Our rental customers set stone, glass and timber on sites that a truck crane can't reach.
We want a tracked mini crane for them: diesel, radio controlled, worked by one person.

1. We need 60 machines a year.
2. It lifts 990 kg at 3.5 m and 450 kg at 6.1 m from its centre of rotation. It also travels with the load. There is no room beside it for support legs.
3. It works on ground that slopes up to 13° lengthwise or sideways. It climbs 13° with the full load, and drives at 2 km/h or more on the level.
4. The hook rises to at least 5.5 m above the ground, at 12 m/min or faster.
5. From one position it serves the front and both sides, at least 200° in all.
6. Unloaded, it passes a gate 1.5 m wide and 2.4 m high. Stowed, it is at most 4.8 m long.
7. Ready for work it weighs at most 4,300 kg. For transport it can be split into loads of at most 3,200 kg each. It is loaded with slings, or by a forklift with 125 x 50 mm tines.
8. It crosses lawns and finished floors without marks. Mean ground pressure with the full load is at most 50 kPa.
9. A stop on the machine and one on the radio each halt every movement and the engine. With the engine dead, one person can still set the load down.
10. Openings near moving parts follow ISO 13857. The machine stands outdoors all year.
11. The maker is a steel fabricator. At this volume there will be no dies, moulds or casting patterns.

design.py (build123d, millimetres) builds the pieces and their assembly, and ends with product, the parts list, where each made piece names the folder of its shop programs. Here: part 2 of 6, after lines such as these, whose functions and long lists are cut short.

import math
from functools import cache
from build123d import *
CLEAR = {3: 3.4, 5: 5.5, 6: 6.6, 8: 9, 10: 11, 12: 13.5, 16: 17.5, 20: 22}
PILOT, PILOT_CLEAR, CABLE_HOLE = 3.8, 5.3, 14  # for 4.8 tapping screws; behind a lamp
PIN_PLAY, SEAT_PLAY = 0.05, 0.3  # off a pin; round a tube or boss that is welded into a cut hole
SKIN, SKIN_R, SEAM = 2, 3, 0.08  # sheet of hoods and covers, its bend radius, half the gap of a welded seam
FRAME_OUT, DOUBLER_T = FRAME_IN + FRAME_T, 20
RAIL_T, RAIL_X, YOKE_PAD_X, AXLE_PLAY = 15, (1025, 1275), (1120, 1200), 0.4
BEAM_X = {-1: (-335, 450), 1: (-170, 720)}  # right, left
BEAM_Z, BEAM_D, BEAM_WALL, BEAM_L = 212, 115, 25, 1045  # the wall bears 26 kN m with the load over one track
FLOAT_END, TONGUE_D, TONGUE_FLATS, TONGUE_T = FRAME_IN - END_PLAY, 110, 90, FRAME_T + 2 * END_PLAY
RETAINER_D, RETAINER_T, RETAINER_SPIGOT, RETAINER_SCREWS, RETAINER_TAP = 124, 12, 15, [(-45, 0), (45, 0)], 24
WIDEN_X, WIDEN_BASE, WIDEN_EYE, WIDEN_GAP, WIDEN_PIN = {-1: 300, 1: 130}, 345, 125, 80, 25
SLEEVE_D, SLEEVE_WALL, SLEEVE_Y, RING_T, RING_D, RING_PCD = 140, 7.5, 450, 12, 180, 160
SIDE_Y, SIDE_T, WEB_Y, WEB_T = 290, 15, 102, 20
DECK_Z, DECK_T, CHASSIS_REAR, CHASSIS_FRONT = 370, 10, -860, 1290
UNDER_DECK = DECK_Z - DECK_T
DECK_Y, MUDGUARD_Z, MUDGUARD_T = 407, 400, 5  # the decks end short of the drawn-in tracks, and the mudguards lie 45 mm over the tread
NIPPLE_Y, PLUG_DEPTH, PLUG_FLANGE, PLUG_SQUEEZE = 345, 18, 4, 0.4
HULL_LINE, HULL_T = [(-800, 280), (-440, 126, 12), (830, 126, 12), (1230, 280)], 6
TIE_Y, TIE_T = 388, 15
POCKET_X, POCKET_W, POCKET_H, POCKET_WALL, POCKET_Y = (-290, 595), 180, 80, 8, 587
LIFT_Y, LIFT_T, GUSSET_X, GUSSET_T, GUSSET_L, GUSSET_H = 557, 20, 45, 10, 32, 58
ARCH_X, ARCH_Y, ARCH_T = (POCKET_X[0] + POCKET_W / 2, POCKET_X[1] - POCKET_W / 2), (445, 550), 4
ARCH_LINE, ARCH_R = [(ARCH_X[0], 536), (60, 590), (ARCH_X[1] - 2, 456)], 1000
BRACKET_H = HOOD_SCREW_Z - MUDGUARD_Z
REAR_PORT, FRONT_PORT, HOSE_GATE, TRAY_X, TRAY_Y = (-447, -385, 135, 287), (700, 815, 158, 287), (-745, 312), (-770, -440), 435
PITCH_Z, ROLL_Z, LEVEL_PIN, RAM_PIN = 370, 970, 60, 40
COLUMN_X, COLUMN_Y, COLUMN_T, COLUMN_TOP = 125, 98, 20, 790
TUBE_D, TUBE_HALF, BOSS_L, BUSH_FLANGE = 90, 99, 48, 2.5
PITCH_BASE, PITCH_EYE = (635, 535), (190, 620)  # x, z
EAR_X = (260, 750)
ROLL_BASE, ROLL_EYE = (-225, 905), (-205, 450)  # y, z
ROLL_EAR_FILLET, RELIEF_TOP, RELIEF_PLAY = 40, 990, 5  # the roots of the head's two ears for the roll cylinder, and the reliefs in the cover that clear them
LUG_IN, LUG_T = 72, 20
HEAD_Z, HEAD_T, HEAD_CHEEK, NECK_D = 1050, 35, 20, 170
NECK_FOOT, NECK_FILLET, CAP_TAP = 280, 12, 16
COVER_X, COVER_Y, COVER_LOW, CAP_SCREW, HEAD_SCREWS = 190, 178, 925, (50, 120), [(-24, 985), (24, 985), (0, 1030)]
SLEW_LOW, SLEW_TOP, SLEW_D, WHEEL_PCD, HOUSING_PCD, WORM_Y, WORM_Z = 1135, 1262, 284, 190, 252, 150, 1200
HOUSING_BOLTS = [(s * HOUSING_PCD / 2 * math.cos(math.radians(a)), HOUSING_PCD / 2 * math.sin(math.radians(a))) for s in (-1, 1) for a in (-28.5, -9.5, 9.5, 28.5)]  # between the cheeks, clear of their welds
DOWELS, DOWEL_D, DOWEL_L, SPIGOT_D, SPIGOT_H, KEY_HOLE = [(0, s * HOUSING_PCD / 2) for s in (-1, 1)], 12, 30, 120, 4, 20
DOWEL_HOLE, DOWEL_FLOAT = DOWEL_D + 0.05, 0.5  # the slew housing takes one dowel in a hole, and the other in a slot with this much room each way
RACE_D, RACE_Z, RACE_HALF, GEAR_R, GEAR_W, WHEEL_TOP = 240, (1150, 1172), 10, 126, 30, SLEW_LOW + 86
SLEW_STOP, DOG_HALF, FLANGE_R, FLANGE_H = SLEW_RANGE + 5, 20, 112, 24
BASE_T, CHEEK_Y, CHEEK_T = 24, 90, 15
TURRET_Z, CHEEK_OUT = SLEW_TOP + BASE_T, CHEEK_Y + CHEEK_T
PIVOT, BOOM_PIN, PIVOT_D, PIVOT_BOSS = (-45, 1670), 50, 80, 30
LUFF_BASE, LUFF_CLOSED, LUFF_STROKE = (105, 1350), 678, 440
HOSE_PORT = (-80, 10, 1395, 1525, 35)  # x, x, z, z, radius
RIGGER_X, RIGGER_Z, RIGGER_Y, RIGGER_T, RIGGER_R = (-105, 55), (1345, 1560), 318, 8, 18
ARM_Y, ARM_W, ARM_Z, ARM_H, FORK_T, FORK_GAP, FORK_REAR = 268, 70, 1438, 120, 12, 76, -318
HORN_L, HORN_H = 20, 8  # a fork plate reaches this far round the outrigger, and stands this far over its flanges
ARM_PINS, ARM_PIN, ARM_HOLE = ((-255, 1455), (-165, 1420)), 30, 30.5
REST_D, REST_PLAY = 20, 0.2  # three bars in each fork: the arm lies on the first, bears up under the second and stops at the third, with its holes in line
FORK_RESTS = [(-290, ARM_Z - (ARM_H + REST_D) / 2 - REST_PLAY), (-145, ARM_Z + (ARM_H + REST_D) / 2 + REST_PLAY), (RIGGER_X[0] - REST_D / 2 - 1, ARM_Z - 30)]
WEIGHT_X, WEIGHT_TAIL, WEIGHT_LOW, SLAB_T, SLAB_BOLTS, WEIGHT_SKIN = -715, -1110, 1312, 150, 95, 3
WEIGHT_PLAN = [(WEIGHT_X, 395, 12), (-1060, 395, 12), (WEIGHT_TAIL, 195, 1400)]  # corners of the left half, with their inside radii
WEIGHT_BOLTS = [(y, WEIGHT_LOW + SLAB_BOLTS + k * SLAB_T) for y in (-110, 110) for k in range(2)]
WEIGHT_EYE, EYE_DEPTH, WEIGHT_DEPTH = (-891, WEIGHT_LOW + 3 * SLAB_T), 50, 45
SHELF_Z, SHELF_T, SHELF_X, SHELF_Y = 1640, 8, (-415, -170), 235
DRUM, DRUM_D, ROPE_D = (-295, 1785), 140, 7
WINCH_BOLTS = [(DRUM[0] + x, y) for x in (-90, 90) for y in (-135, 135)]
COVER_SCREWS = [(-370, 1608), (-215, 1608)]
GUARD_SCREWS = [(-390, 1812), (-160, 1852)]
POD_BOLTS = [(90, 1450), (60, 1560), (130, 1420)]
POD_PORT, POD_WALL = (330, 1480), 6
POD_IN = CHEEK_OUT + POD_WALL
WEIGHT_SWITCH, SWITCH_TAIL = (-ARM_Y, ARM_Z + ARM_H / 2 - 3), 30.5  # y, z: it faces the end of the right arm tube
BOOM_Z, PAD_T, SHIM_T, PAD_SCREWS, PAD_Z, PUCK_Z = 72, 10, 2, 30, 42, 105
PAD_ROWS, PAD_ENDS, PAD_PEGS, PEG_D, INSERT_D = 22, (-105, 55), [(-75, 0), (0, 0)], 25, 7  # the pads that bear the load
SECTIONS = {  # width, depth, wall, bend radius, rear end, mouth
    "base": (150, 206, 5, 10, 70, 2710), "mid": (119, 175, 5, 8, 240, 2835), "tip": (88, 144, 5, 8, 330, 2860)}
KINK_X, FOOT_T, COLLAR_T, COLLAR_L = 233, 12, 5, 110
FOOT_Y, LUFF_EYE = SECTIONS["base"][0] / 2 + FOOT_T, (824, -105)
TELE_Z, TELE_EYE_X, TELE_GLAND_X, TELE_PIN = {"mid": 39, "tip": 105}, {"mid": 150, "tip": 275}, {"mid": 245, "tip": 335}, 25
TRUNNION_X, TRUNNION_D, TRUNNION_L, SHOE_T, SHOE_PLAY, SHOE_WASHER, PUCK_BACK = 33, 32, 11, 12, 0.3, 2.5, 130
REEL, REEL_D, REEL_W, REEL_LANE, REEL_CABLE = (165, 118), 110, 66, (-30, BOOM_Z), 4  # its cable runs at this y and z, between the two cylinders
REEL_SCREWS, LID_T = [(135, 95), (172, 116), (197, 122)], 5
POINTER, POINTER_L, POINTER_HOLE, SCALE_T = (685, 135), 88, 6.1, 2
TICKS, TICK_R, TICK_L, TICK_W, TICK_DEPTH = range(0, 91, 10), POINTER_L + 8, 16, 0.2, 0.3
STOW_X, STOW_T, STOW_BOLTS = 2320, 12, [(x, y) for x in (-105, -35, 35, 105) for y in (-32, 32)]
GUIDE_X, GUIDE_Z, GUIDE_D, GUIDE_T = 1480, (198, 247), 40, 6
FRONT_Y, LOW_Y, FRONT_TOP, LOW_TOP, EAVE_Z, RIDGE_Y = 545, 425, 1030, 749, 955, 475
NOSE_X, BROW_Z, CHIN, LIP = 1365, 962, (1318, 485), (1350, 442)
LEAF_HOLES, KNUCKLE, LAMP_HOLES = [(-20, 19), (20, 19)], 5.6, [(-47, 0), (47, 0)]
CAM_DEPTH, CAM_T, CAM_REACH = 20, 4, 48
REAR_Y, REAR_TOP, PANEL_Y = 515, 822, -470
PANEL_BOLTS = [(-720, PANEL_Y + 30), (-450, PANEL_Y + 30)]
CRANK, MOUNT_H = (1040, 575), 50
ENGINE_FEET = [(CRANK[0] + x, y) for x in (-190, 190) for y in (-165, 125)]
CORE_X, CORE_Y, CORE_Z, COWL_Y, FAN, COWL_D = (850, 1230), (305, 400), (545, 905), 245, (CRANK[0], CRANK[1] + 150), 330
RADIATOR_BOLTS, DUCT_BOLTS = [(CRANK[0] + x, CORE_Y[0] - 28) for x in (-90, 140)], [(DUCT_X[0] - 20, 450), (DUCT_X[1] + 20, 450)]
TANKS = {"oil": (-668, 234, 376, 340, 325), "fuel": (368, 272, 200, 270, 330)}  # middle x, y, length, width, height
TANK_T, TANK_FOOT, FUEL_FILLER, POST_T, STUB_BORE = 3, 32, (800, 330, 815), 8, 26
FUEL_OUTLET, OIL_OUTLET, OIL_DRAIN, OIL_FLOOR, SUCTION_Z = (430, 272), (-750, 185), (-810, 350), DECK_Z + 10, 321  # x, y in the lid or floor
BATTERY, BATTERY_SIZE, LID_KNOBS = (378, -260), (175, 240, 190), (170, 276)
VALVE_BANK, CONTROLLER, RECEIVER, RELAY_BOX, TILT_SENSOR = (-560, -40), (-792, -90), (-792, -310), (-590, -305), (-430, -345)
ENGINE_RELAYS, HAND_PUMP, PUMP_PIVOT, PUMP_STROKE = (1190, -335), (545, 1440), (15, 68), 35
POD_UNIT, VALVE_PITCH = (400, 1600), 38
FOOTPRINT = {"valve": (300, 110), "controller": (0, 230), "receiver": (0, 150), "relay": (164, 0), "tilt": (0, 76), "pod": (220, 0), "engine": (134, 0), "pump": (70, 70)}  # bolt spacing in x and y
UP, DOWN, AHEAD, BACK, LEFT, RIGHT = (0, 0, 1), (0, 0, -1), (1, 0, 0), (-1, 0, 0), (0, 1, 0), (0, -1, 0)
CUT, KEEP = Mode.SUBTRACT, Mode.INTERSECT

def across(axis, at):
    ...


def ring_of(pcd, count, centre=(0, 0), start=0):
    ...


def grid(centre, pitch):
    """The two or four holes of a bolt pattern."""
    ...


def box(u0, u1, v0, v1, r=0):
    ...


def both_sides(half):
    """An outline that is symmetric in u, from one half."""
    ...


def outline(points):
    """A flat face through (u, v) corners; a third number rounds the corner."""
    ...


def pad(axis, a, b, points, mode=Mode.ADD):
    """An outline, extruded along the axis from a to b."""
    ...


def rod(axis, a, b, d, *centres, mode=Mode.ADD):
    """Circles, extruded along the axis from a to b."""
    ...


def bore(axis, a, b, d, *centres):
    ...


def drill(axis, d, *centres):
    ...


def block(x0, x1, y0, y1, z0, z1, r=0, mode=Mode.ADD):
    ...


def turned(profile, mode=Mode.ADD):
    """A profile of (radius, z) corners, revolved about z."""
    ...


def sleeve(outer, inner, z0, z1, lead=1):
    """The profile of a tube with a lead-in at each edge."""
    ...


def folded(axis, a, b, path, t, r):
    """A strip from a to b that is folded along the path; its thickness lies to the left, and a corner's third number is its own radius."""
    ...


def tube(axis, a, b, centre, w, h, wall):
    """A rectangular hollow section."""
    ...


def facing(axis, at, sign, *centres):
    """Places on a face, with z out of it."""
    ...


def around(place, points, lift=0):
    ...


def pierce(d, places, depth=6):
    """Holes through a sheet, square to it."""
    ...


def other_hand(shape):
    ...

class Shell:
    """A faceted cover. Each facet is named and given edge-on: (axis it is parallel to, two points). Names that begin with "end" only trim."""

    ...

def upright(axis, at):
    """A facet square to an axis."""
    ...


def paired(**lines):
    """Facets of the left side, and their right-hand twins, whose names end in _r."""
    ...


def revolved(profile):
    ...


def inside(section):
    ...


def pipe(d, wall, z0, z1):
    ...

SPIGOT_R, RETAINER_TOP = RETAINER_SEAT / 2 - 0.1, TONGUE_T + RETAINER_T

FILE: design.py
RETAINER = [(0, -RETAINER_SPIGOT), (SPIGOT_R - 1, -RETAINER_SPIGOT), (SPIGOT_R, 1 - RETAINER_SPIGOT), (SPIGOT_R, 0), (TONGUE_D / 2, 0), (TONGUE_D / 2, TONGUE_T),
            (RETAINER_D / 2, TONGUE_T), (RETAINER_D / 2, RETAINER_TOP - 2), (RETAINER_D / 2 - 2, RETAINER_TOP), (0, RETAINER_TOP)]


def make_beam_retainer():
    """Its spigot sits in the floating beam, and its tongue in the frame's slot; the outer plate lies between its cap and the beam's end."""
    wide, deep = HEADS["ISO10642"][10]
    with BuildPart() as part:
        turned(RETAINER)
        for s in (-1, 1):
            block(-TONGUE_D, TONGUE_D, s * TONGUE_FLATS / 2, s * TONGUE_D, 0, TONGUE_T, mode=CUT)
        drill("z", CLEAR[10], *RETAINER_SCREWS)
        with Locations(*[(*centre, RETAINER_TOP) for centre in RETAINER_SCREWS]):
            Cone(wide / 2 - deep, wide / 2, deep, align=(Align.CENTER, Align.CENTER, Align.MAX), mode=CUT)
    return part.part


def make_beam_cap():
    with BuildPart() as part:
        rod("z", 0, 4, BEAM_D - 6)
    return part.part


def make_beam_plug():
    with BuildPart() as part:
        rod("z", 0, 15, BEAM_D - 12)
        drill("z", 12)
    return part.part


SLEEVE_BORE = SLEEVE_D - 2 * SLEEVE_WALL + 0.2  # honed cylinder tube, honed again to H8 once the chassis is welded
BUSH_D, BUSH_BORE, CUP_D, CUP_BORE = SLEEVE_BORE - 0.1, BEAM_D + 0.3, SLEEVE_BORE - 0.4, BEAM_D + 0.1  # each has its play on the side that slides
SLIDE_FLANGE, KEEPER_T, WIPER_D, WIPER_T = 6, 3, 127, 4
SLIDE_CUP = [(CLEAR[12] / 2, 0), (CUP_D / 2 - 2, 0), (CUP_D / 2, 2), (CUP_D / 2, 80), (CUP_BORE / 2 + 1, 80), (CUP_BORE / 2, 79), (CUP_BORE / 2, 12), (CLEAR[12] / 2, 12)]
SLIDE_BUSH = [(BUSH_BORE / 2 + 1, -70), (BUSH_D / 2 - 1, -70), (BUSH_D / 2, -69), (BUSH_D / 2, 0), (RING_D / 2, 0), (RING_D / 2, SLIDE_FLANGE),
              (WIPER_D / 2, SLIDE_FLANGE), (WIPER_D / 2, SLIDE_FLANGE - WIPER_T), (BUSH_BORE / 2, SLIDE_FLANGE - WIPER_T), (BUSH_BORE / 2, -69)]
RING_SCREWS, CUP_WASHER = ring_of(RING_PCD, 4, start=45), 3


def make_slide_cup():
    """Bears the inner end of a beam in its sleeve"""
    return revolved(SLIDE_CUP)


def make_cup_washer():
    return revolved([(6.5, 0), (18.5, 0), (18.5, CUP_WASHER), (6.5, CUP_WASHER)])


def make_slide_bush():
    with BuildPart() as part:
        turned(SLIDE_BUSH)
        drill("z", CLEAR[8], *RING_SCREWS)
    return part.part


def make_bush_keeper():
    """Holds the wiper in the slide bush, and spreads the screws' load over its flange."""
    with BuildPart() as part:
        rod("z", 0, KEEPER_T, RING_D)
        drill("z", BEAM_D + 4)
        drill("z", CLEAR[8], *RING_SCREWS)
    return part.part


def make_widening_lug():
    """Stands on z = 0; the pin lies along x."""
    reach = WIDEN_EYE - FRAME_OUT
    with BuildPart() as part:
        pad("x", -6, 6, [(-40, 0), (40, 0), (26, reach + 27, 22), (-26, reach + 27, 22)])
        drill("x", WIDEN_PIN, (0, reach))
    return part.part


# ==== Chassis

SLEEVES = [(x, BEAM_Z) for s in (-1, 1) for x in BEAM_X[s]]


def make_sleeve():
    """The beam enters at +z. Grease is pumped in between its bush and its cup."""
    with BuildPart() as part:
        add(plain_ring(SLEEVE_BORE, SLEEVE_D, -SLEEVE_Y, SLEEVE_Y))
        bore("x", 0, SLEEVE_D, 8, (0, NIPPLE_Y))
    return part.part


def make_sleeve_plug():
    """Shuts a sleeve's far end. It is hollow for the cup's bolt, and the air that the cup moves passes a sintered breather in its middle"""
    r = SLEEVE_BORE / 2
    ribs = [p for z in (2 - PLUG_DEPTH, 7 - PLUG_DEPTH, 12 - PLUG_DEPTH) for p in ((r - 1.5, z), (r + PLUG_SQUEEZE, z + 2), (r + PLUG_SQUEEZE, z + 3.5), (r - 1.5, z + 3.5))]
    return revolved([(3, 1), (r - 5, 1), (r - 5, -PLUG_DEPTH), (r - 1.5, -PLUG_DEPTH), *ribs, (r - 1.5, 0), (SLEEVE_D / 2, 0), (SLEEVE_D / 2, PLUG_FLANGE, 2), (3, PLUG_FLANGE)])


def make_grease_nipple():
    with BuildPart() as part:
        turned([(1.25, -5.5), (4, -5.5), (4, 0), (3, 3), (2.45, 4.4), (2.45, 5.8), (3.25, 6.8), (3.25, 7.9), (1.6, 10.5), (0, 10.5), (0, 3), (1.25, 3)])
        hexagon(9, 0, 3)
    return part.part


def make_sleeve_ring():
    with BuildPart() as part:
        rod("z", -RING_T, 0, RING_D + 4)
        drill("z", SLEEVE_D + SEAT_PLAY)
        drill("z", 8, *RING_SCREWS)
    return part.part


def make_sleeve_tie():
    """Ties a deck, where a fork pocket and its lifting eye stand on it, down to a sleeve"""
    with BuildPart() as part:
        pad("y", 0, TIE_T, box(-SLEEVE_D / 2, SLEEVE_D / 2, BEAM_Z + 38, UNDER_DECK))
        drill("y", SLEEVE_D + SEAT_PLAY, (0, BEAM_Z))
    return part.part


def chassis_holes():
    drill("y", SLEEVE_D + SEAT_PLAY, *SLEEVES)
    for x in WIDEN_X.values():
        pad("y", -400, 400, box(x - WIDEN_GAP / 2, x + WIDEN_GAP / 2, BEAM_Z - 42, BEAM_Z + 72, 10), CUT)


def make_chassis_side():
    with BuildPart() as part:
        pad("y", 0, SIDE_T, [(HULL_LINE[0][0], UNDER_DECK), *HULL_LINE, (HULL_LINE[-1][0], UNDER_DECK), (110, UNDER_DECK), (70, 315, 20), (-70, 315, 20), (-110, UNDER_DECK)])
        chassis_holes()
        drill("y", 56, HOSE_GATE)
    return part.part


def pocket_section(x, play):
    return box(x - POCKET_W / 2 - play, x + POCKET_W / 2 + play, DECK_Z - play, DECK_Z + POCKET_H + play, 2 * POCKET_WALL + play)


def make_chassis_web():
    """Its top edge runs unbroken from the column's pivot to the ear that carries the pitch cylinder; the front fork pocket is welded through that ear."""
    (x, z), brim = PITCH_BASE, HULL_LINE[0][1]
    with BuildPart() as part:
        pad("y", 0, WEB_T, [(CHASSIS_REAR, UNDER_DECK), (CHASSIS_REAR, brim), *HULL_LINE, (CHASSIS_FRONT, brim), (CHASSIS_FRONT, UNDER_DECK), (EAR_X[1], UNDER_DECK), (EAR_X[1], z - 85, 100),
                            (x + 65, z + 55, 50), (x - 25, z + 65, 60), (EAR_X[0], UNDER_DECK, 100), (110, UNDER_DECK, 60), (0, PITCH_Z + 115, 68), (-110, UNDER_DECK, 60)])
        chassis_holes()
        pad("y", 0, WEB_T, pocket_section(POCKET_X[1], SEAT_PLAY / 2), CUT)
        drill("y", TUBE_D + SEAT_PLAY, (0, PITCH_Z))
        drill("y", RAM_PIN, PITCH_BASE)
    return part.part


def make_hose_tray():
    """With the track drawn in, the slack of its motor's hoses folds forward and lies in here"""
    wall, floor = SIDE_Y + SIDE_T, HULL_LINE[1][1]
    with BuildPart() as part:
        folded("x", *TRAY_X, [(wall, HOSE_GATE[1] - 34), (wall, floor), (TRAY_Y, floor), (TRAY_Y, floor + 25)], 3, 4)
    return part.part


def make_hull_plate():
    """Closes the chassis from below. Its holes reach the widening cylinders' ports and the engine's drain plug, and let water out"""
    (x0, z0, _), (x1, z1) = HULL_LINE[2:]
    slope = Pos(x0, 0, z0) * Rot(0, -math.degrees(math.atan2(z1 - z0, x1 - x0)), 0)
    with BuildPart() as part:
        folded("y", -SIDE_Y - 9, SIDE_Y + 9, HULL_LINE[::-1], HULL_T, 0)
        drill("z", 130, *[(x, -s * (WEB_Y + WEB_T + SIDE_Y) / 2) for s, x in WIDEN_X.items()])
        drill("z", 40, (0, 0))
        pierce(160, [slope * Pos(CRANK[0] - x0, 0, 0)], 2 * HULL_T)
    return part.part


def make_pin_doubler():
    with BuildPart() as part:
        rod("z", 0, 25, 90)
        drill("z", RAM_PIN)
    return part.part


END_SCREWS = grid((0, 338), (190, 0))


def make_chassis_end():
    with BuildPart() as part:
        pad("x", 0, 12, both_sides([(135, 268, 12), (185, UNDER_DECK)]))
        drill("x", 22, (-72, 305), (72, 305))  # for towing shackles
        drill("x", 8, *END_SCREWS)
    return part.part


def tank_bolts(kind):
    x, y, long, wide, _ = TANKS[kind]
    return grid((x, y), (long + TANK_FOOT + 4, wide - 150))


STRAP_BOLTS = grid(BATTERY, (BATTERY_SIZE[0] + 44, 0))


def hose_ports(x0, x1, y0, y1):
    """Two openings in a deck, clear of its fork pocket, over the hose ways between the webs and the sides."""
    for s in (-1, 1):
        block(x0, x1, s * y0, s * y1, UNDER_DECK, DECK_Z, 10, CUT)


DECK_REAR, DECK_FRONT = -902, LIP[0] - 3


def make_front_deck():
    with BuildPart() as part:
        pad("z", UNDER_DECK, DECK_Z, [(232, 135), (232, DECK_Y), (DECK_FRONT, DECK_Y), (DECK_FRONT, -DECK_Y), (232, -DECK_Y), (232, -135), (EAR_X[1] + 5, -135, 10), (EAR_X[1] + 5, 135, 10)])
        drill("z", 10, *ENGINE_FEET, *RADIATOR_BOLTS)
        drill("z", 8, *tank_bolts("fuel"), *STRAP_BOLTS)
        drill("z", 6, *grid(ENGINE_RELAYS, FOOTPRINT["engine"]))
        hose_ports(*FRONT_PORT)
        block(CORE_X[0] + 10, CORE_X[1] - 10, CORE_Y[0] + 10, CORE_Y[1] - 8, 0, 400, 20, CUT)  # lets out the radiator's air
        block(CRANK[0] - 110, CRANK[0] + 110, -80, 80, 0, 400, 30, CUT)  # oil drain and cooling air
    return part.part


def make_rear_deck():
    with BuildPart() as part:
        block(DECK_REAR, ARCH_X[0], -DECK_Y, DECK_Y, UNDER_DECK, DECK_Z)
        drill("z", 8, *tank_bolts("oil"), *grid(VALVE_BANK, FOOTPRINT["valve"]))
        drill("z", 6, *grid(CONTROLLER, FOOTPRINT["controller"]), *grid(RECEIVER, FOOTPRINT["receiver"]), *grid(RELAY_BOX, FOOTPRINT["relay"]), *grid(TILT_SENSOR, FOOTPRINT["tilt"]))
        hose_ports(*REAR_PORT)
        block(OIL_OUTLET[0] - 30, OIL_OUTLET[0] + 70, OIL_OUTLET[1] - 30, OIL_OUTLET[1] + 30, 0, 400, 20, CUT)
        drill("z", 44, OIL_DRAIN)
    return part.part


def mudguard(pocket, corner, end, edge):
    """Closes a hood from below, over the left track. It is welded to the deck's edge and to a fork pocket, and follows the hood's corner."""
    with BuildPart() as part:
        folded("x", pocket, end, [(edge, MUDGUARD_Z), (DECK_Y, MUDGUARD_Z), (DECK_Y, UNDER_DECK)], MUDGUARD_T, 8)
        pad("z", UNDER_DECK, MUDGUARD_Z, [(corner, edge), (end, 430), (end, edge)], CUT)
    return part.part


def front_mudguard():
    return mudguard(POCKET_X[1] + POCKET_W / 2, 1236, DECK_FRONT, FRONT_Y - 3)


def make_left_front_mudguard():
    with BuildPart() as part:
        add(front_mudguard())
        block(CORE_X[0] + 10, CORE_X[1] - 10, DECK_Y + 28, FRONT_Y - 22, 0, MUDGUARD_Z, 20, CUT)  # lets out the radiator's air
        drill("z", 8, *DUCT_BOLTS)
    return part.part


def make_right_front_mudguard():
    return other_hand(front_mudguard())


def make_left_rear_mudguard():
    return mudguard(POCKET_X[0] - POCKET_W / 2, -770, DECK_REAR, REAR_Y - 3)


def make_right_rear_mudguard():
    with BuildPart() as part:
        add(other_hand(make_left_rear_mudguard()))
        drill("z", 8, *PANEL_BOLTS)
    return part.part


def make_fork_pocket():
    """One tube from side to side, for ISO 2328 tines; the centre of mass lies between the two."""
    with BuildPart() as part:
        tube("y", -POCKET_Y, POCKET_Y, (0, DECK_Z + POCKET_H / 2), POCKET_W, POCKET_H, POCKET_WALL)
    return part.part


def make_lifting_eye():
    """It straddles a fork pocket, 10 mm in from its end, and is welded all round on both faces."""
    half, top = POCKET_W / 2 + 0.15, DECK_Z + POCKET_H + 0.1
    with BuildPart() as part:
        pad("y", 0, LIFT_T, both_sides([(half, top, 2 * POCKET_WALL), (half, DECK_Z + 12), (half + 18, DECK_Z + 12, 6), (half + 48, top, 20), (0, 578, 45)]))
        pad("y", 0, LIFT_T, box(-26, 26, top + 14, top + 88, 25), CUT)
        drill("y", 12, (-92, top + 28), (92, top + 28))
    return part.part


def make_eye_gusset():
    """Two brace each lifting eye against the inward pull of its sling"""
    with BuildPart() as part:
        pad("x", -GUSSET_T / 2, GUSSET_T / 2, [(0, 0), (0, GUSSET_H), (-6, GUSSET_H), (-GUSSET_L, 6), (-GUSSET_L, 0)])
    return part.part


def make_arch_side():
    (x0, z0), (xm, zm), (x1, z1) = ARCH_LINE
    with BuildPart() as part:
        pad("y", 0, ARCH_T, [(x0, DECK_Z + 5), (-60, DECK_Z + 5), (-45, 415, 10), (45, 415, 10), (60, DECK_Z + 5), (ARCH_X[1], DECK_Z + 5), (ARCH_X[1], z1 - 8), (x1, z1), (xm, zm, ARCH_R), (x0, z0)])
    return part.part


def make_arch_top():
    with BuildPart() as part:
        folded("y", 0, ARCH_Y[1] - ARCH_Y[0], ARCH_LINE, ARCH_T, ARCH_R)
    return part.part


def make_hood_bracket():
    """The hood bears on z = 0, at the screw; y is up."""
    with BuildPart() as part:
        pad("z", -10, 0, both_sides([(30, -BRACKET_H), (15, 16, 8)]))
        drill("z", 8)
    return part.part


# ==== Levelling column and head

COLUMN_PORT, COLUMN_VALVE = 600, (0, 660)
HOSE_SAG, LEAD_SAG = 510, 480  # the lines to the column's valves hang in a loop down to these heights, which pays out as the column leans forward


def column_face(port):
    with BuildPart() as part:
        pad("x", 0, COLUMN_T, both_sides([(COLUMN_Y, 400), (COLUMN_Y, COLUMN_TOP + 30, 60), (70, ROLL_Z + 72, 62)]))
        drill("x", TUBE_D + SEAT_PLAY, (0, ROLL_Z))
        pad("x", 0, COLUMN_T, box(-38, 38, port - 45, port + 45, 30), CUT)
    return part.part


def make_column_front():
    return column_face(740)


def make_column_rear():
    return column_face(COLUMN_PORT)


def make_column_side():
    with BuildPart() as part:
        pad("y", 0, COLUMN_T, both_sides([(52, 302, 40), (COLUMN_X, 395), (COLUMN_X, COLUMN_TOP)]))
        drill("y", TUBE_D + SEAT_PLAY, (0, PITCH_Z))
        drill("y", 8, *grid(COLUMN_VALVE, (130, 0)))
    return part.part


def make_column_cover():
    """Closes the column's left side up to the head."""
    with BuildPart() as part:
        pad("y", COLUMN_Y - 4, COLUMN_Y, box(-COLUMN_X, COLUMN_X, COLUMN_TOP, COLUMN_TOP + 85))
    return part.part


def make_pitch_lug():
    (x, z), root = PITCH_EYE, COLUMN_X + COLUMN_T
    with BuildPart() as part:
        pad("y", 0, LUG_T, [(root, z - 90), (x + 45, z - 35, 40), (x + 45, z + 35, 40), (root, z + 90)])
        drill("y", RAM_PIN, PITCH_EYE)
    return part.part


def make_roll_lug():
    y, z = ROLL_EYE
    with BuildPart() as part:
        pad("x", 0, LUG_T, [(-COLUMN_Y, z + 150), (y - 45, z + 20, 40), (y - 45, z - 45, 42), (y + 30, z - 45, 30), (y + 62, z, 15), (-COLUMN_Y, z)])
        drill("x", RAM_PIN, ROLL_EYE)
    return part.part


def make_head_cheek():
    (y, z), edge = ROLL_BASE, COVER_Y - SKIN - 3
    with BuildPart() as part:
        pad("x", 0, HEAD_CHEEK, [(130, HEAD_Z), (-130, HEAD_Z), (-edge, 1015, 10), (-edge, z + 52, ROLL_EAR_FILLET), (y - 47, z + 42, 38), (y - 47, z - 58, 44), (-110, z - 42, 150), (60, ROLL_Z - 70, 60), (edge, 955, 10), (edge, 1015, 10)])
        drill("x", TUBE_D + SEAT_PLAY, (0, ROLL_Z))
        drill("x", RAM_PIN, ROLL_BASE)
    return part.part


def make_cover_bar():
    half = COLUMN_Y - HEAD_CHEEK
    with BuildPart() as part:
        pad("y", 0, 10, box(-half, half, HEAD_SCREWS[0][1] - 20, HEAD_SCREWS[2][1] + 15))
        drill("y", 8, *HEAD_SCREWS)
    return part.part


NECK_H = SLEW_LOW - HEAD_Z
NECK = [(50, 5 - NECK_H), (55, -NECK_H), (NECK_FOOT / 2, -NECK_H), (NECK_FOOT / 2, HEAD_T - NECK_H), (NECK_D / 2, HEAD_T - NECK_H, NECK_FILLET), (NECK_D / 2, -FLANGE_H, NECK_FILLET),
        (FLANGE_R, -FLANGE_H), (FLANGE_R, -1), (FLANGE_R - 1, 0), (SPIGOT_D / 2 - 0.05, 0), (SPIGOT_D / 2 - 0.05, SPIGOT_H - 1), (SPIGOT_D / 2 - 1.05, SPIGOT_H), (52, SPIGOT_H), (50, SPIGOT_H - 2)]
CAP_SCREWS = grid((0, 0), [2 * v for v in CAP_SCREW])


def make_neck():
    """Foot, waist and flange are one forged ring: the waist has no seam, and bears the proof load's 38.7 kN m with 91 MPa. Both cheeks are welded under the foot with 12 mm fillets all round."""
    with BuildPart() as part:
        turned(NECK)
        bore("z", -FLANGE_H - NECK_FILLET, 0, 16, *ring_of(WHEEL_PCD, 12))
        bore("z", HEAD_T - NECK_H - CAP_TAP, HEAD_T - NECK_H, 6, *CAP_SCREWS)
    return part.part


def make_slew_stop():
    """Welded to the neck's flange. The slew housing's dog meets it 5 degrees past the controller's limit, before the hoses in the centre are wound tight"""
    with BuildPart() as part:
        pad("z", -10, 10, [(60, DOG_HALF), (FLANGE_R + 32, DOG_HALF), (FLANGE_R + 28, DOG_HALF + 22, 8), (88, 98, 8), (60, 70)])
        drill("z", 2 * FLANGE_R + SEAT_PLAY)
    return part.part


HEAD_TOP = HEAD_Z + HEAD_T + SKIN
HEAD_COVER = Shell(
    (0, 0, 1000), top=upright("z", HEAD_TOP), front=upright("x", COVER_X), rear=upright("x", -COVER_X), end_low=upright("z", COVER_LOW),
    brow=("y", (COVER_X, HEAD_TOP - 35), (COVER_X - 35, HEAD_TOP)), brow_back=("y", (-COVER_X, HEAD_TOP - 35), (35 - COVER_X, HEAD_TOP)),
    **paired(side=upright("y", COVER_Y), eave=("x", (COVER_Y, HEAD_TOP - 35), (COVER_Y - 35, HEAD_TOP)), corner=("z", (COVER_X, COVER_Y - 50), (COVER_X - 50, COVER_Y)),
             corner_back=("z", (-COVER_X, COVER_Y - 50), (50 - COVER_X, COVER_Y))))


def make_head_cap():
    with BuildPart() as part:
        HEAD_COVER.fold("top-brow-front", gap=0.6)
        block(-200, 0.5, -200, 200, 0, 2000, mode=CUT)
        drill("z", NECK_D + 2 * NECK_FILLET + 4)
        drill("z", CLEAR[6], *grid((CAP_SCREW[0], 0), (0, 2 * CAP_SCREW[1])))
    return part.part


def make_head_side_cover():
    with BuildPart() as part:
        HEAD_COVER.fold("corner-side-corner_back side-eave", gap=0.6)
        HEAD_COVER.window("side", "y", box(-116, 116, 900, 966, 8))
        for s in (-1, 1):
            HEAD_COVER.window("side", "y", box(s * (COLUMN_Y - HEAD_CHEEK - RELIEF_PLAY), s * (COLUMN_Y + RELIEF_PLAY), 900, RELIEF_TOP, 6))
        drill("y", CLEAR[8], *HEAD_SCREWS)
    return part.part


# ==== Slew drive, as sold: the worm wheel is bolted to the neck, and the housing turns with the turret


def wheel_rim(play):
    """From the foot up: two rows of 50 crossed rollers 14 x 14, each drawn as one ring, and the worm's gear"""
    r, gear = RACE_D / 2 + play, (WORM_Z - GEAR_W / 2 - play, WORM_Z + GEAR_W / 2 + play)
    rows = [(r + out, z + up) for z in RACE_Z for out, up in ((0, -RACE_HALF), (RACE_HALF, 0), (0, RACE_HALF))]
    return [(r, SLEW_LOW), *rows, (r, gear[0]), *[(GEAR_R + play, z) for z in gear], (FLANGE_R + play, gear[1])]


def make_slew_wheel():
    with BuildPart() as part:
        turned([(50, SLEW_LOW), *wheel_rim(0), (FLANGE_R, WHEEL_TOP), (50, WHEEL_TOP)])
        bore("z", SLEW_LOW, SLEW_LOW + SPIGOT_H + 1, SPIGOT_D)
        drill("z", CLEAR[16], *ring_of(WHEEL_PCD, 12))
    return part.part


def make_slew_housing():
    low, r, dowel_floor = SLEW_LOW + 2, SLEW_D / 2, SLEW_TOP - DOWEL_L / 2 - 1
    with BuildPart() as part:
        turned([(0, low), (r + 3, low), (r + 3, low + 12), (r, low + 14), (r, SLEW_TOP), (0, SLEW_TOP)])
        rod("x", -120, 130, 100, (WORM_Y, WORM_Z))  # worm
        rod("x", 130, 200, 84, (WORM_Y, WORM_Z))  # absolute encoder
        pad("x", -140, -120, box(WORM_Y - 52, WORM_Y + 52, WORM_Z - 52, WORM_Z + 52, 18))
        rod("x", -255, -140, 90, (WORM_Y, WORM_Z))  # orbital motor and brake
        block(-215, -150, WORM_Y + 30, WORM_Y + 58, WORM_Z - 28, WORM_Z + 28, 4)
        turned([(0, SLEW_LOW), *wheel_rim(0.1), (FLANGE_R + 0.1, SLEW_TOP), (0, SLEW_TOP)], CUT)
        block(RACE_D / 2 + 2, r, -DOG_HALF, DOG_HALF, SLEW_LOW - FLANGE_H, low)  # stop dog
        bore("z", SLEW_TOP - 36, SLEW_TOP, 16, *HOUSING_BOLTS)
        bore("z", dowel_floor, SLEW_TOP, DOWEL_HOLE, DOWELS[0])
        with BuildSketch(across("z", dowel_floor)):
            with Locations(DOWELS[1]):
                SlotCenterToCenter(2 * DOWEL_FLOAT, DOWEL_HOLE, rotation=90)
        extrude(amount=SLEW_TOP - dowel_floor, mode=CUT)
    return part.part

# ==== Turret


def turret_base(spare):
    """Its underside is faced after welding. With the turret slewed, a key reaches each screw of the slew wheel through one of two holes."""
    with BuildPart() as part:
        block(-180, 150, -150, 150, SLEW_TOP - spare, TURRET_Z, 55)
        drill("z", 90)
        drill("z", CLEAR[16], *HOUSING_BOLTS)
        drill("z", DOWEL_D, *DOWELS)
        drill("z", KEY_HOLE, *ring_of(WHEEL_PCD, 2, start=48))
    return part.part


def make_turret_base():
    return turret_base(0)


def make_dowel():
    r = DOWEL_D / 2
    return revolved([(0, 0), (r - 0.3, 0), (r, 1.2), (r, DOWEL_L - 1.2), (r - 0.3, DOWEL_L), (0, DOWEL_L)])


def make_turret_cheek():
    (x, z), under = PIVOT, SHELF_Z - SHELF_T
    with BuildPart() as part:
        pad("y", 0, CHEEK_T, [(-170, TURRET_Z), (140, TURRET_Z), (175, 1345, 40), (150, 1500, 100), (x + 45, z + 85, 62), (x - 70, z + 55, 55), (x - 85, under, 10), (SHELF_X[0], under), (SHELF_X[0], 1590, 10), (-270, 1530, 60)])
        drill("y", PIVOT_D + SEAT_PLAY, PIVOT)
        drill("y", RAM_PIN, LUFF_BASE)
        pad("y", 0, CHEEK_T, box(*HOSE_PORT), CUT)
        drill("y", 10, *POD_BOLTS)
    return part.part


def make_turret_back():
    with BuildPart() as part:
        folded("y", -CHEEK_Y, CHEEK_Y, [(-158, TURRET_Z + 2), (-258, 1540), (-390, 1596)][::-1], 6, 14)
    return part.part


def make_left_outrigger():
    (x0, x1), (z0, z1) = RIGGER_X, RIGGER_Z
    with BuildPart() as part:
        folded("y", 0, RIGGER_Y - CHEEK_OUT, [(x1 - 20, z1), (x0, z1), (x0, z0), (x1, z0)], RIGGER_T, RIGGER_R)
    return part.part


def make_right_outrigger():
    with BuildPart() as part:
        add(other_hand(make_left_outrigger()))
        drill("x", 12.5, (WEIGHT_SWITCH[0] + CHEEK_OUT, WEIGHT_SWITCH[1]))
    return part.part


def make_outrigger_end():
    (x0, x1), (z0, z1) = RIGGER_X, RIGGER_Z
    with BuildPart() as part:
        pad("y", 0, 6, [(x0 - 8, z0 - 10, 6), (x1 + 22, z0 - 10, 6), (x1, z1 + 10, 6), (x0 + 30, z1 + 10, 6), (x0 - 8, z1 - 25, 6)])
    return part.part


def make_fork_plate():
    """Two horns are welded round the outrigger's bends, so that its flanges take the counterweight's moment and its web doesn't bend."""
    (x0, x1), (z0, z1) = RIGGER_X, RIGGER_Z
    tip, heel, low, top = x0 + HORN_L, x0 - 25, z0 - HORN_H, z1 + HORN_H
    with BuildPart() as part:
        pad("y", 0, FORK_T, [(tip, low, 3), (tip, top, 3), (heel, top, 40), (-200, z1 - 26, 40), (FORK_REAR, 1500, 40), (FORK_REAR, z0 + 5, 25), (-190, z0 + 5, 40), (heel, low, 40)])
        pad("y", 0, FORK_T, box(x0, x1, z0, z1, RIGGER_R + RIGGER_T), CUT)
        drill("y", ARM_HOLE, *ARM_PINS)
    return part.part


def make_fork_guide():
    """Flares the mouth of a fork by 14 mm a side; y = 0 is the plate's inner face"""
    with BuildPart() as part:
        pad("z", -FORK_T / 2, FORK_T / 2, [(0, 0), (0, FORK_T), (20, FORK_T), (20, 26, 4), (-32, 28, 4), (-32, 14, 4)])
    return part.part


def make_fork_rest():
    with BuildPart() as part:
        rod("y", -FORK_GAP / 2, FORK_GAP / 2, REST_D)
    return part.part


def make_winch_shelf():
    with BuildPart() as part:
        folded("x", *SHELF_X, [(SHELF_Y, SHELF_Z - 55), (SHELF_Y, SHELF_Z), (-SHELF_Y, SHELF_Z), (-SHELF_Y, SHELF_Z - 55)], SHELF_T, 15)
        drill("z", CLEAR[12], *WINCH_BOLTS)
        drill("y", 8, *COVER_SCREWS)
    return part.part


def make_winch_frame():
    x, z = DRUM
    with BuildPart() as part:
        block(x - 110, x + 110, -155, 155, SHELF_Z, SHELF_Z + 20, 10)
        for y in (-102, 87):
            pad("y", y, y + 15, [(x - 110, SHELF_Z + 20), (x + 110, SHELF_Z + 20), (x + 80, z + 80, 70), (x - 80, z + 80, 70)])
        rod("y", -102, 102, 60, DRUM)
        rod("y", 102, 150, 130, DRUM)  # brake
        pad("y", 150, 222, box(x - 45, x + 45, z - 45, z + 45, 16))  # orbital motor
        rod("y", -135, -102, 90, DRUM)  # switch that keeps three turns on the drum
        bore("z", SHELF_Z, SHELF_Z + 20, 12, *WINCH_BOLTS)
    return part.part


def make_winch_drum():
    """With its planetary gears inside and two layers of rope on it."""
    half = [(30.05, 86), (115, 86, 2), (115, 78, 2)]
    coils = [(DRUM_D / 2 + ROPE_D * (1.5 - k % 2 / 3), 78 - 156 * k / 44) for k in range(45)]
    return revolved(half + coils + [(p[0], -p[1], *p[2:]) for p in reversed(half)])


WINCH_Y = SHELF_Y + SKIN
WINCH_COVER = Shell(
    (-300, 0, 1700), dict(side="back brow end_low end_front end_top", side_r="back brow end_low end_front end_top", back="brow side side_r end_low", brow="back side side_r end_ridge"),
    back=("y", (-425, 1590), (-465, 1800)), brow=("y", (-465, 1800), (-385, 1895)), end_low=upright("z", 1590), end_front=("y", (-150, 1590), (-105, 1865)),
    end_top=("y", (-465, 1828), (-105, 1885)), end_ridge=upright("z", 1895), **paired(side=upright("y", WINCH_Y)))
SIGNAL_FOOT, SIGNAL_HOLES = WINCH_COVER.place("brow", "x", -110, 1860), grid((0, 0), (44, 0))


def make_winch_cover():
    with BuildPart() as part:
        WINCH_COVER.fold("side-back-side_r back-brow")
        drill("y", CLEAR[8], *COVER_SCREWS)
        drill("y", PILOT, *GUARD_SCREWS)
        pierce(PILOT, around(SIGNAL_FOOT, SIGNAL_HOLES))
        pierce(CABLE_HOLE, [SIGNAL_FOOT])
    return part.part


DRUM_GUARD = Shell(
    (-250, 0, 1850), dict(side="roof end_low end_front end_back", roof="side ~end_inner end_front end_back"),
    side=upright("y", WINCH_Y + SKIN), roof=("x", (WINCH_Y + SKIN, 1905), (WINCH_Y - 45, 1945)), end_inner=upright("y", WINCH_Y - 45),
    end_low=("y", (-450, 1785), (-105, 1842)), end_front=("y", (-100, 1862), (-205, 1945)), end_back=("y", (-455, 1815), (-330, 1905)))


def make_left_drum_guard():
    with BuildPart() as part:
        DRUM_GUARD.fold("side-roof")
        drill("y", PILOT_CLEAR, *GUARD_SCREWS)
    return part.part


def make_right_drum_guard():
    return other_hand(make_left_drum_guard())


# ---- Counterweight and its forked arm

ARM_REAR, ARM_FRONT, ARM_WALL = -520, FORK_RESTS[2][0] - REST_D / 2 - REST_PLAY, 6
STEM_FRONT, STEM_W, STEM_WALL, FLANGE_T, SKIN_EDGE = -500, 120, 8, 15, 165
STAY_X, STAY_H, STAY_ANGLE = -565, 100, 30
STAY_L = (ARM_Y - ARM_W / 2 - STEM_W / 2) / math.cos(math.radians(STAY_ANGLE))


def make_arm_tube():
    with BuildPart() as part:
        tube("x", ARM_REAR, ARM_FRONT, (0, ARM_Z), ARM_W, ARM_H, ARM_WALL)
        drill("y", ARM_HOLE, *ARM_PINS)
    return part.part


def make_arm_stay():
    """Runs along y from the stem to an arm tube, and is mitred to both."""
    lean = 60 * math.tan(math.radians(STAY_ANGLE))
    with BuildPart() as part:
        tube("y", -60, STAY_L + 60, (0, 0), ARM_W, STAY_H, ARM_WALL)
        pad("z", -100, 100, [(-60, -lean), (60, lean), (60, STAY_L + lean), (-60, STAY_L - lean)], KEEP)
    return part.part


def make_arm_stem():
    with BuildPart() as part:
        tube("x", WEIGHT_X + FLANGE_T, STEM_FRONT, (0, ARM_Z), STEM_W, ARM_H, STEM_WALL)
    return part.part


def make_arm_flange():
    with BuildPart() as part:
        pad("x", WEIGHT_X, WEIGHT_X + FLANGE_T, box(-150, 150, 1355, 1650, 20))
        drill("x", CLEAR[20], *WEIGHT_BOLTS)
    return part.part


def make_arm_gusset():
    x, z = WEIGHT_X + FLANGE_T, ARM_Z + ARM_H / 2
    with BuildPart() as part:
        pad("y", -6, 6, [(x, z), (x + 135, z), (x + 135, z + 12), (x + 12, z + 135), (x, z + 135)])
    return part.part


def weight_slab():
    """The 1,000 kg are three slabs of plate, welded up inside a skin."""
    with BuildPart() as part:
        with BuildSketch() as plan:
            add(outline([(x, s * y, r + WEIGHT_SKIN) for s in (1, -1) for x, y, r in WEIGHT_PLAN[::s]]))
            offset(amount=-WEIGHT_SKIN - 0.1)
        extrude(plan.sketch, amount=SLAB_T, dir=UP)
        block(WEIGHT_X - 20, WEIGHT_X, -SKIN_EDGE + 1, SKIN_EDGE - 1, 0, SLAB_T)
    return part.part


def make_weight_slab():
    with BuildPart() as part:
        add(weight_slab())
        bore("x", WEIGHT_X - WEIGHT_DEPTH, WEIGHT_X, 20, *[(y, SLAB_BOLTS) for y, _ in WEIGHT_BOLTS[::2]])
    return part.part


def make_top_weight_slab():
    with BuildPart() as part:
        add(weight_slab())
        bore("z", SLAB_T - EYE_DEPTH, SLAB_T, 24, (WEIGHT_EYE[0], 0))
    return part.part


def make_weight_skin():
    with BuildPart() as part:
        folded("z", -1.5 * SLAB_T, 1.5 * SLAB_T, [(WEIGHT_X, SKIN_EDGE), *WEIGHT_PLAN, (WEIGHT_TAIL, 0)], WEIGHT_SKIN, 0)
    return part.part


# ---- Pods: the left one holds the crane's valves and the hand pump, the right one its electrics

POD_Y, POD_NOSE, POD_CREASE, POD_REAR = 442, 682, 275, 100
POD_FACETS = "top brow nose chin floor slope eave bilge flank door cheek end_inner"
POD = Shell(
    (350, 250, 1550), {name: " ".join(n for n in POD_FACETS.split() if n != name) + (" end_floor" if name in ("floor", "bilge") else " end_rear") for name in POD_FACETS.split()},
    top=("y", (110, 1780), (525, 1756)), brow=("y", (525, 1756), (POD_NOSE, 1595)), nose=upright("x", POD_NOSE), chin=("y", (POD_NOSE, 1420), (480, 1338)),
    floor=("y", (480, 1338), (110, 1312)), slope=("y", (110, 1780), (-75, 1668)), eave=("x", (POD_Y, 1680), (355, 1780)), bilge=("x", (POD_Y, 1400), (365, 1325)),
    flank=("z", (POD_CREASE, POD_Y), (-75, 288)), door=upright("y", POD_Y), cheek=("z", (440, POD_Y), (POD_NOSE, 322)),
    end_inner=upright("y", POD_IN), end_rear=upright("x", -75), end_floor=upright("x", POD_REAR))
POD_CRANK = POD.planes["door"][1].get_angle(POD.planes["flank"][1])
POD_HINGES = [POD.place("door", "y", POD_CREASE - KNUCKLE * math.tan(math.radians(POD_CRANK / 2)), z, 90) for z in (1445, 1635)]
POD_LATCH = POD.place("cheek", "y", 625, 1525)


def fixed_leaf(place, crank=0):
    """A hinge's moving leaf lies on the +y side of its place, and the fixed one opposite, turned back round the knuckle at a crease."""
    return place * Pos(0, 0, KNUCKLE) * Rot(crank, 0, 0) * Pos(0, 0, -KNUCKLE) * Rot(0, 0, 180)


def make_left_pod_roof():
    with BuildPart() as part:
        POD.fold("brow-top-slope top-eave")
        POD.window("slope", "z", box(-100, 35, 50, CHEEK_OUT + 38, 8))  # clears the boom's pivot
    return part.part


def make_left_pod_floor():
    with BuildPart() as part:
        POD.fold("nose-chin-floor-bilge")
    return part.part


def make_left_pod_flank():
    with BuildPart() as part:
        POD.fold("flank")
        POD.window("flank", "y", [(-100, 1200), (POD_REAR + 20, 1200), (RIGGER_X[1] + 10, 1580, 10), (-100, 1580)])
        pierce(PILOT, [p for hinge in POD_HINGES for p in around(fixed_leaf(hinge, POD_CRANK), LEAF_HOLES)])
    return part.part


def make_left_pod_door():
    with BuildPart() as part:
        POD.fold("door-cheek", gap=1.5)
        pierce(PILOT, [p for hinge in POD_HINGES for p in around(hinge, LEAF_HOLES)])
        pierce(22.5, [POD_LATCH])
    return part.part


def make_pod_striker():
    """Drawn in the latch's place. It is welded in the pod's nose; the door shuts on one edge, and the cam goes behind the other"""
    latch, near, deep = Plane(POD_LATCH), 14 - CAM_REACH, 0.3 - CAM_DEPTH
    nose = lambda z: ((POD_NOSE - SKIN - latch.origin.X - z * latch.z_dir.X) / latch.x_dir.X, z)
    with BuildPart() as part:
        pad("y", -5, 5, [(near, -SKIN), nose(-SKIN), nose(deep), (near, deep)])
    return part.part


def make_right_pod_roof():
    return other_hand(make_left_pod_roof())


def make_right_pod_floor():
    return other_hand(make_left_pod_floor())


def make_right_pod_flank():
    return other_hand(make_left_pod_flank())


def make_right_pod_door():
    return other_hand(make_left_pod_door())


def make_pod_wall():
    with BuildPart() as part:
        pad("y", 0, POD_WALL, [(160, 1315.5), (480, 1338), (POD_NOSE, 1420), (POD_NOSE, 1595), (525, 1756), (110, 1780), (40, 1738), (40, 1570), (RIGGER_X[1] + 8, 1500), (RIGGER_X[1] + 8, 1395), (160, 1395)])
        drill("y", CLEAR[10], *POD_BOLTS)
        drill("y", 70, POD_PORT)
        drill("y", 6, *grid(POD_UNIT, FOOTPRINT["pod"]), *grid(HAND_PUMP, FOOTPRINT["pump"]))
    return part.part


# ==== Boom

OUTER = {"mid": "base", "tip": "mid"}


def boom_edges(section):
    w, h = SECTIONS[section][:2]
    return w / 2, BOOM_Z - h / 2, BOOM_Z + h / 2


def pad_places(section):
    """The four wear pads in a section's mouth, on its inner faces: bottom, left, right, top."""
    (half, low, high), wall, x = boom_edges(section), SECTIONS[section][2], SECTIONS[section][5] - COLLAR_L / 2
    return facing("z", low + wall, -1, (x, 0)) + facing("y", half - wall, 1, (x, PAD_Z)) + facing("y", wall - half, -1, (x, PAD_Z)) + facing("z", high - wall, 1, (x, 0))


LOAD_PAD_HOLES, GUIDE_PAD_HOLES = grid((0, 0), (2 * PAD_SCREWS, 2 * PAD_ROWS)), grid((0, 0), (2 * PAD_SCREWS, 0))


def pad_screws(section):
    return [p for k, place in enumerate(pad_places(section)) for p in around(place, GUIDE_PAD_HOLES if k else LOAD_PAD_HOLES)]


def puck_places(section):
    (half, low, _), x = boom_edges(section), SECTIONS[section][4] + PUCK_BACK
    return facing("z", low, -1, (x, 0)) + facing("y", half, 1, (x, PUCK_Z)) + facing("y", -half, -1, (x, PUCK_Z))


def boom_half(section, upper):
    """One of the two folded channels that are welded along the neutral axis."""
    (half, low, high), (_, _, wall, r, rear, mouth) = boom_edges(section), SECTIONS[section]
    path = [(half, BOOM_Z), (half, high), (-half, high), (-half, BOOM_Z)] if upper else [(-half, BOOM_Z), (-half, low), (half, low), (half, BOOM_Z)]
    with BuildPart() as part:
        folded("x", rear, mouth, path, wall, r)
        if section == "base" and upper:
            pad("y", -half, half, [(rear, BOOM_Z + 10), (KINK_X - 14, high - r - wall - 3), (KINK_X, high - r - wall - 3), (KINK_X, high), (rear, high)], CUT)
            bore("y", -half, 0, CLEAR[6], *REEL_SCREWS)
            drill("y", 5, POINTER)
        if section != "tip":
            pierce(CLEAR[6], pad_screws(section))
            inner = "mid" if section == "base" else "tip"
            drill("y", TELE_PIN, (TELE_EYE_X[inner], TELE_Z[inner]))
        if section != "base":
            pierce(PUCK_HOLE, puck_places(section))
            drill("y", TRUNNION_D, (TELE_GLAND_X[section] + TRUNNION_X, TELE_Z[section]))
    return part.part


def make_base_boom_upper():
    return boom_half("base", True)


def make_base_boom_lower():
    return boom_half("base", False)


def make_mid_boom_upper():
    return boom_half("mid", True)


def make_mid_boom_lower():
    return boom_half("mid", False)


def make_tip_boom_upper():
    return boom_half("tip", True)


def make_tip_boom_lower():
    return boom_half("tip", False)


def collar(section):
    (half, low, _), (_, _, wall, r, _, mouth) = boom_edges(section), SECTIONS[section]
    half, low, high = half + COLLAR_T, low - COLLAR_T, low + 2 * half - 24
    with BuildPart() as part:
        folded("x", mouth - COLLAR_L, mouth, [(-half, high), (-half, low), (half, low), (half, high)], COLLAR_T, r + wall)
        pierce(CLEAR[6], pad_screws(section), 12)
    return part.part


def make_base_collar():
    return collar("base")


def make_mid_collar():
    return collar("mid")


def guide_pad(thick, hole):
    with BuildPart() as part:
        block(-50, 50, -25, 25, -thick, 0, 6)
        drill("z", hole, *GUIDE_PAD_HOLES)
    return part.part


def make_wear_pad():
    return guide_pad(PAD_T - SHIM_T, INSERT_D)


def make_pad_shim():
    """Shims under pads and pucks are picked from 0.5 to 4 mm, to leave 0.5 of play at the welded section's tightest place; the middle size is drawn"""
    return guide_pad(SHIM_T, CLEAR[6])


def load_pad(section):
    """As wide as the section's flat, so that it bears beside the webs. One is screwed in the mouth under the section, and one lies on two pegs on its tail"""
    half = inside(section) - SECTIONS[section][3]
    with BuildPart() as part:
        block(*PAD_ENDS, -half, half, -PAD_T, 0, 6)
        drill("z", INSERT_D, *LOAD_PAD_HOLES)
        drill("z", PEG_D + 0.4, *PAD_PEGS)
    return part.part


def make_mid_load_pad():
    return load_pad("mid")


def make_tip_load_pad():
    return load_pad("tip")


def make_pad_peg():
    with BuildPart() as part:
        rod("z", 0, 6, PEG_D)
    return part.part


PUCK_D, PUCK_HOLE, PUCK_T = 56, 25, PAD_T + 0.2
PUCK = [(0, -4.5), (11.9, -4.5), (12.4, -4), (12.4, SHIM_T), (PUCK_D / 2, SHIM_T), (PUCK_D / 2, PUCK_T), (0, PUCK_T)]


def make_wear_puck():
    """Its spigot sits in a hole of the inner section, and the outer section keeps it there"""
    return revolved(PUCK)


def make_puck_shim():
    return pipe(PUCK_D, (PUCK_D - PUCK_HOLE) / 2, 0, SHIM_T)


def barrel_shoe(section, half, top):
    """Bolted to the far end of a telescope cylinder's barrel, which it carries on the tip section's floor"""
    floor = boom_edges("tip")[1] + SECTIONS["tip"][2] + SHOE_PLAY
    with BuildPart() as part:
        pad("x", 0, SHOE_T, box(-half, half, floor - TELE_Z[section], top, 4))
        drill("x", CLEAR[10])
    return part.part


def make_mid_barrel_shoe():
    return barrel_shoe("mid", 28, 26)


def make_tip_barrel_shoe():
    return barrel_shoe("tip", 24, 30)


def make_foot_cheek():
    with BuildPart() as part:
        pad("y", 0, FOOT_T, [(-58, -58, 56), (110, -45, 100), (470, -12, 8), (470, 8, 8), (205, 152, 20), (-58, 42, 52)])
        drill("y", PIVOT_D + SEAT_PLAY)
        drill("y", TELE_PIN, (TELE_EYE_X["mid"], TELE_Z["mid"]))
        drill("y", CLEAR[6], *REEL_SCREWS)
    return part.part


LID_LINE = Vector(SECTIONS["base"][4], 0, BOOM_Z + 10), Vector(KINK_X - 14, 0, boom_edges("base")[2] - 18)
LID = Location(Plane(LID_LINE[0], LID_LINE[1] - LID_LINE[0], (LID_LINE[1] - LID_LINE[0]).cross(Vector(LEFT))))


def make_foot_lid():
    """The cable reel is let in through it from above."""
    half, middle = boom_edges("base")[0], round((LID.inverse() * Pos(REEL[0], 0, REEL[1])).position.X)
    with BuildPart() as part:
        block(0, (LID_LINE[1] - LID_LINE[0]).length, -half, half, 0, LID_T)
        block(middle - REEL_D / 2 - 1, middle + REEL_D / 2 + 1, -half, REEL_W + 1 - inside("base"), 0, LID_T, mode=CUT)
    return part.part


def make_luff_bracket():
    x, z = LUFF_EYE
    with BuildPart() as part:
        pad("y", 0, FOOT_T, [(x - 125, 20, 10), (x - 55, z - 60, 52), (x + 60, z - 52, 100), (1615, -25, 8), (1615, 5, 8), (x + 200, 20, 100)])
        drill("y", RAM_PIN, LUFF_EYE)
    return part.part


BELLY = ((LUFF_EYE[0] + 75, LUFF_EYE[1] - 42), (1505, -40))


def make_luff_belly():
    with BuildPart() as part:
        block(0, math.dist(*BELLY), -boom_edges("base")[0], boom_edges("base")[0], 0, 5)
    return part.part


def stow_plate(hole):
    with BuildPart() as part:
        block(-130, 130, -48, 48, -STOW_T, 0, 10)
        drill("z", hole, *STOW_BOLTS)
    return part.part


def make_stow_seat():
    return stow_plate(8)


def make_stow_flange():
    return stow_plate(CLEAR[8])


def make_stow_eye():
    """The hook is hung in it for travel."""
    with BuildPart() as part:
        pad("y", -6, 6, [(-120, 0), (120, 0), (120, -175, 75), (-20, -175, 80)])
        pad("y", -6, 6, [(-60, -28, 12), (92, -28, 20), (92, -147, 50), (-2, -147, 50)], CUT)
    return part.part


def make_rope_guide():
    """One of two ears. The rope runs between their rollers: under the upper one at a steep luff, and on the lower one when the boom sags."""
    with BuildPart() as part:
        pad("y", 0, GUIDE_T, both_sides([(32, boom_edges("base")[2] - 45, 6), (20, GUIDE_Z[1] + 18, 16)]))
        drill("y", CLEAR[8], *[(0, z) for z in GUIDE_Z])
    return part.part


def make_guide_axle():
    half = boom_edges("base")[0] - AXLE_PLAY
    with BuildPart() as part:
        rod("z", -half, half, 15)
        for s in (-1, 1):
            bore("z", s * half, s * (half - 16), 8)
    return part.part


def make_guide_roller():
    half = boom_edges("base")[0] - 2
    return revolved(sleeve(GUIDE_D, 15.06, -half, half))


def angle_scale(ticks):
    """The pointer's pivot is at the origin; a tick for every 10 degrees of luff."""
    with BuildPart() as part:
        block(-12, POINTER_L + 22, -12, POINTER_L + 22, 0, SCALE_T, 5)
        drill("z", CLEAR[5])
        for angle in ticks:
            with Locations(Rot(0, 0, angle) * Pos(TICK_R, 0, SCALE_T)):
                Box(TICK_L, TICK_W, 2 * TICK_DEPTH, mode=CUT)
    return part.part


def make_angle_scale():
    return angle_scale(TICKS)
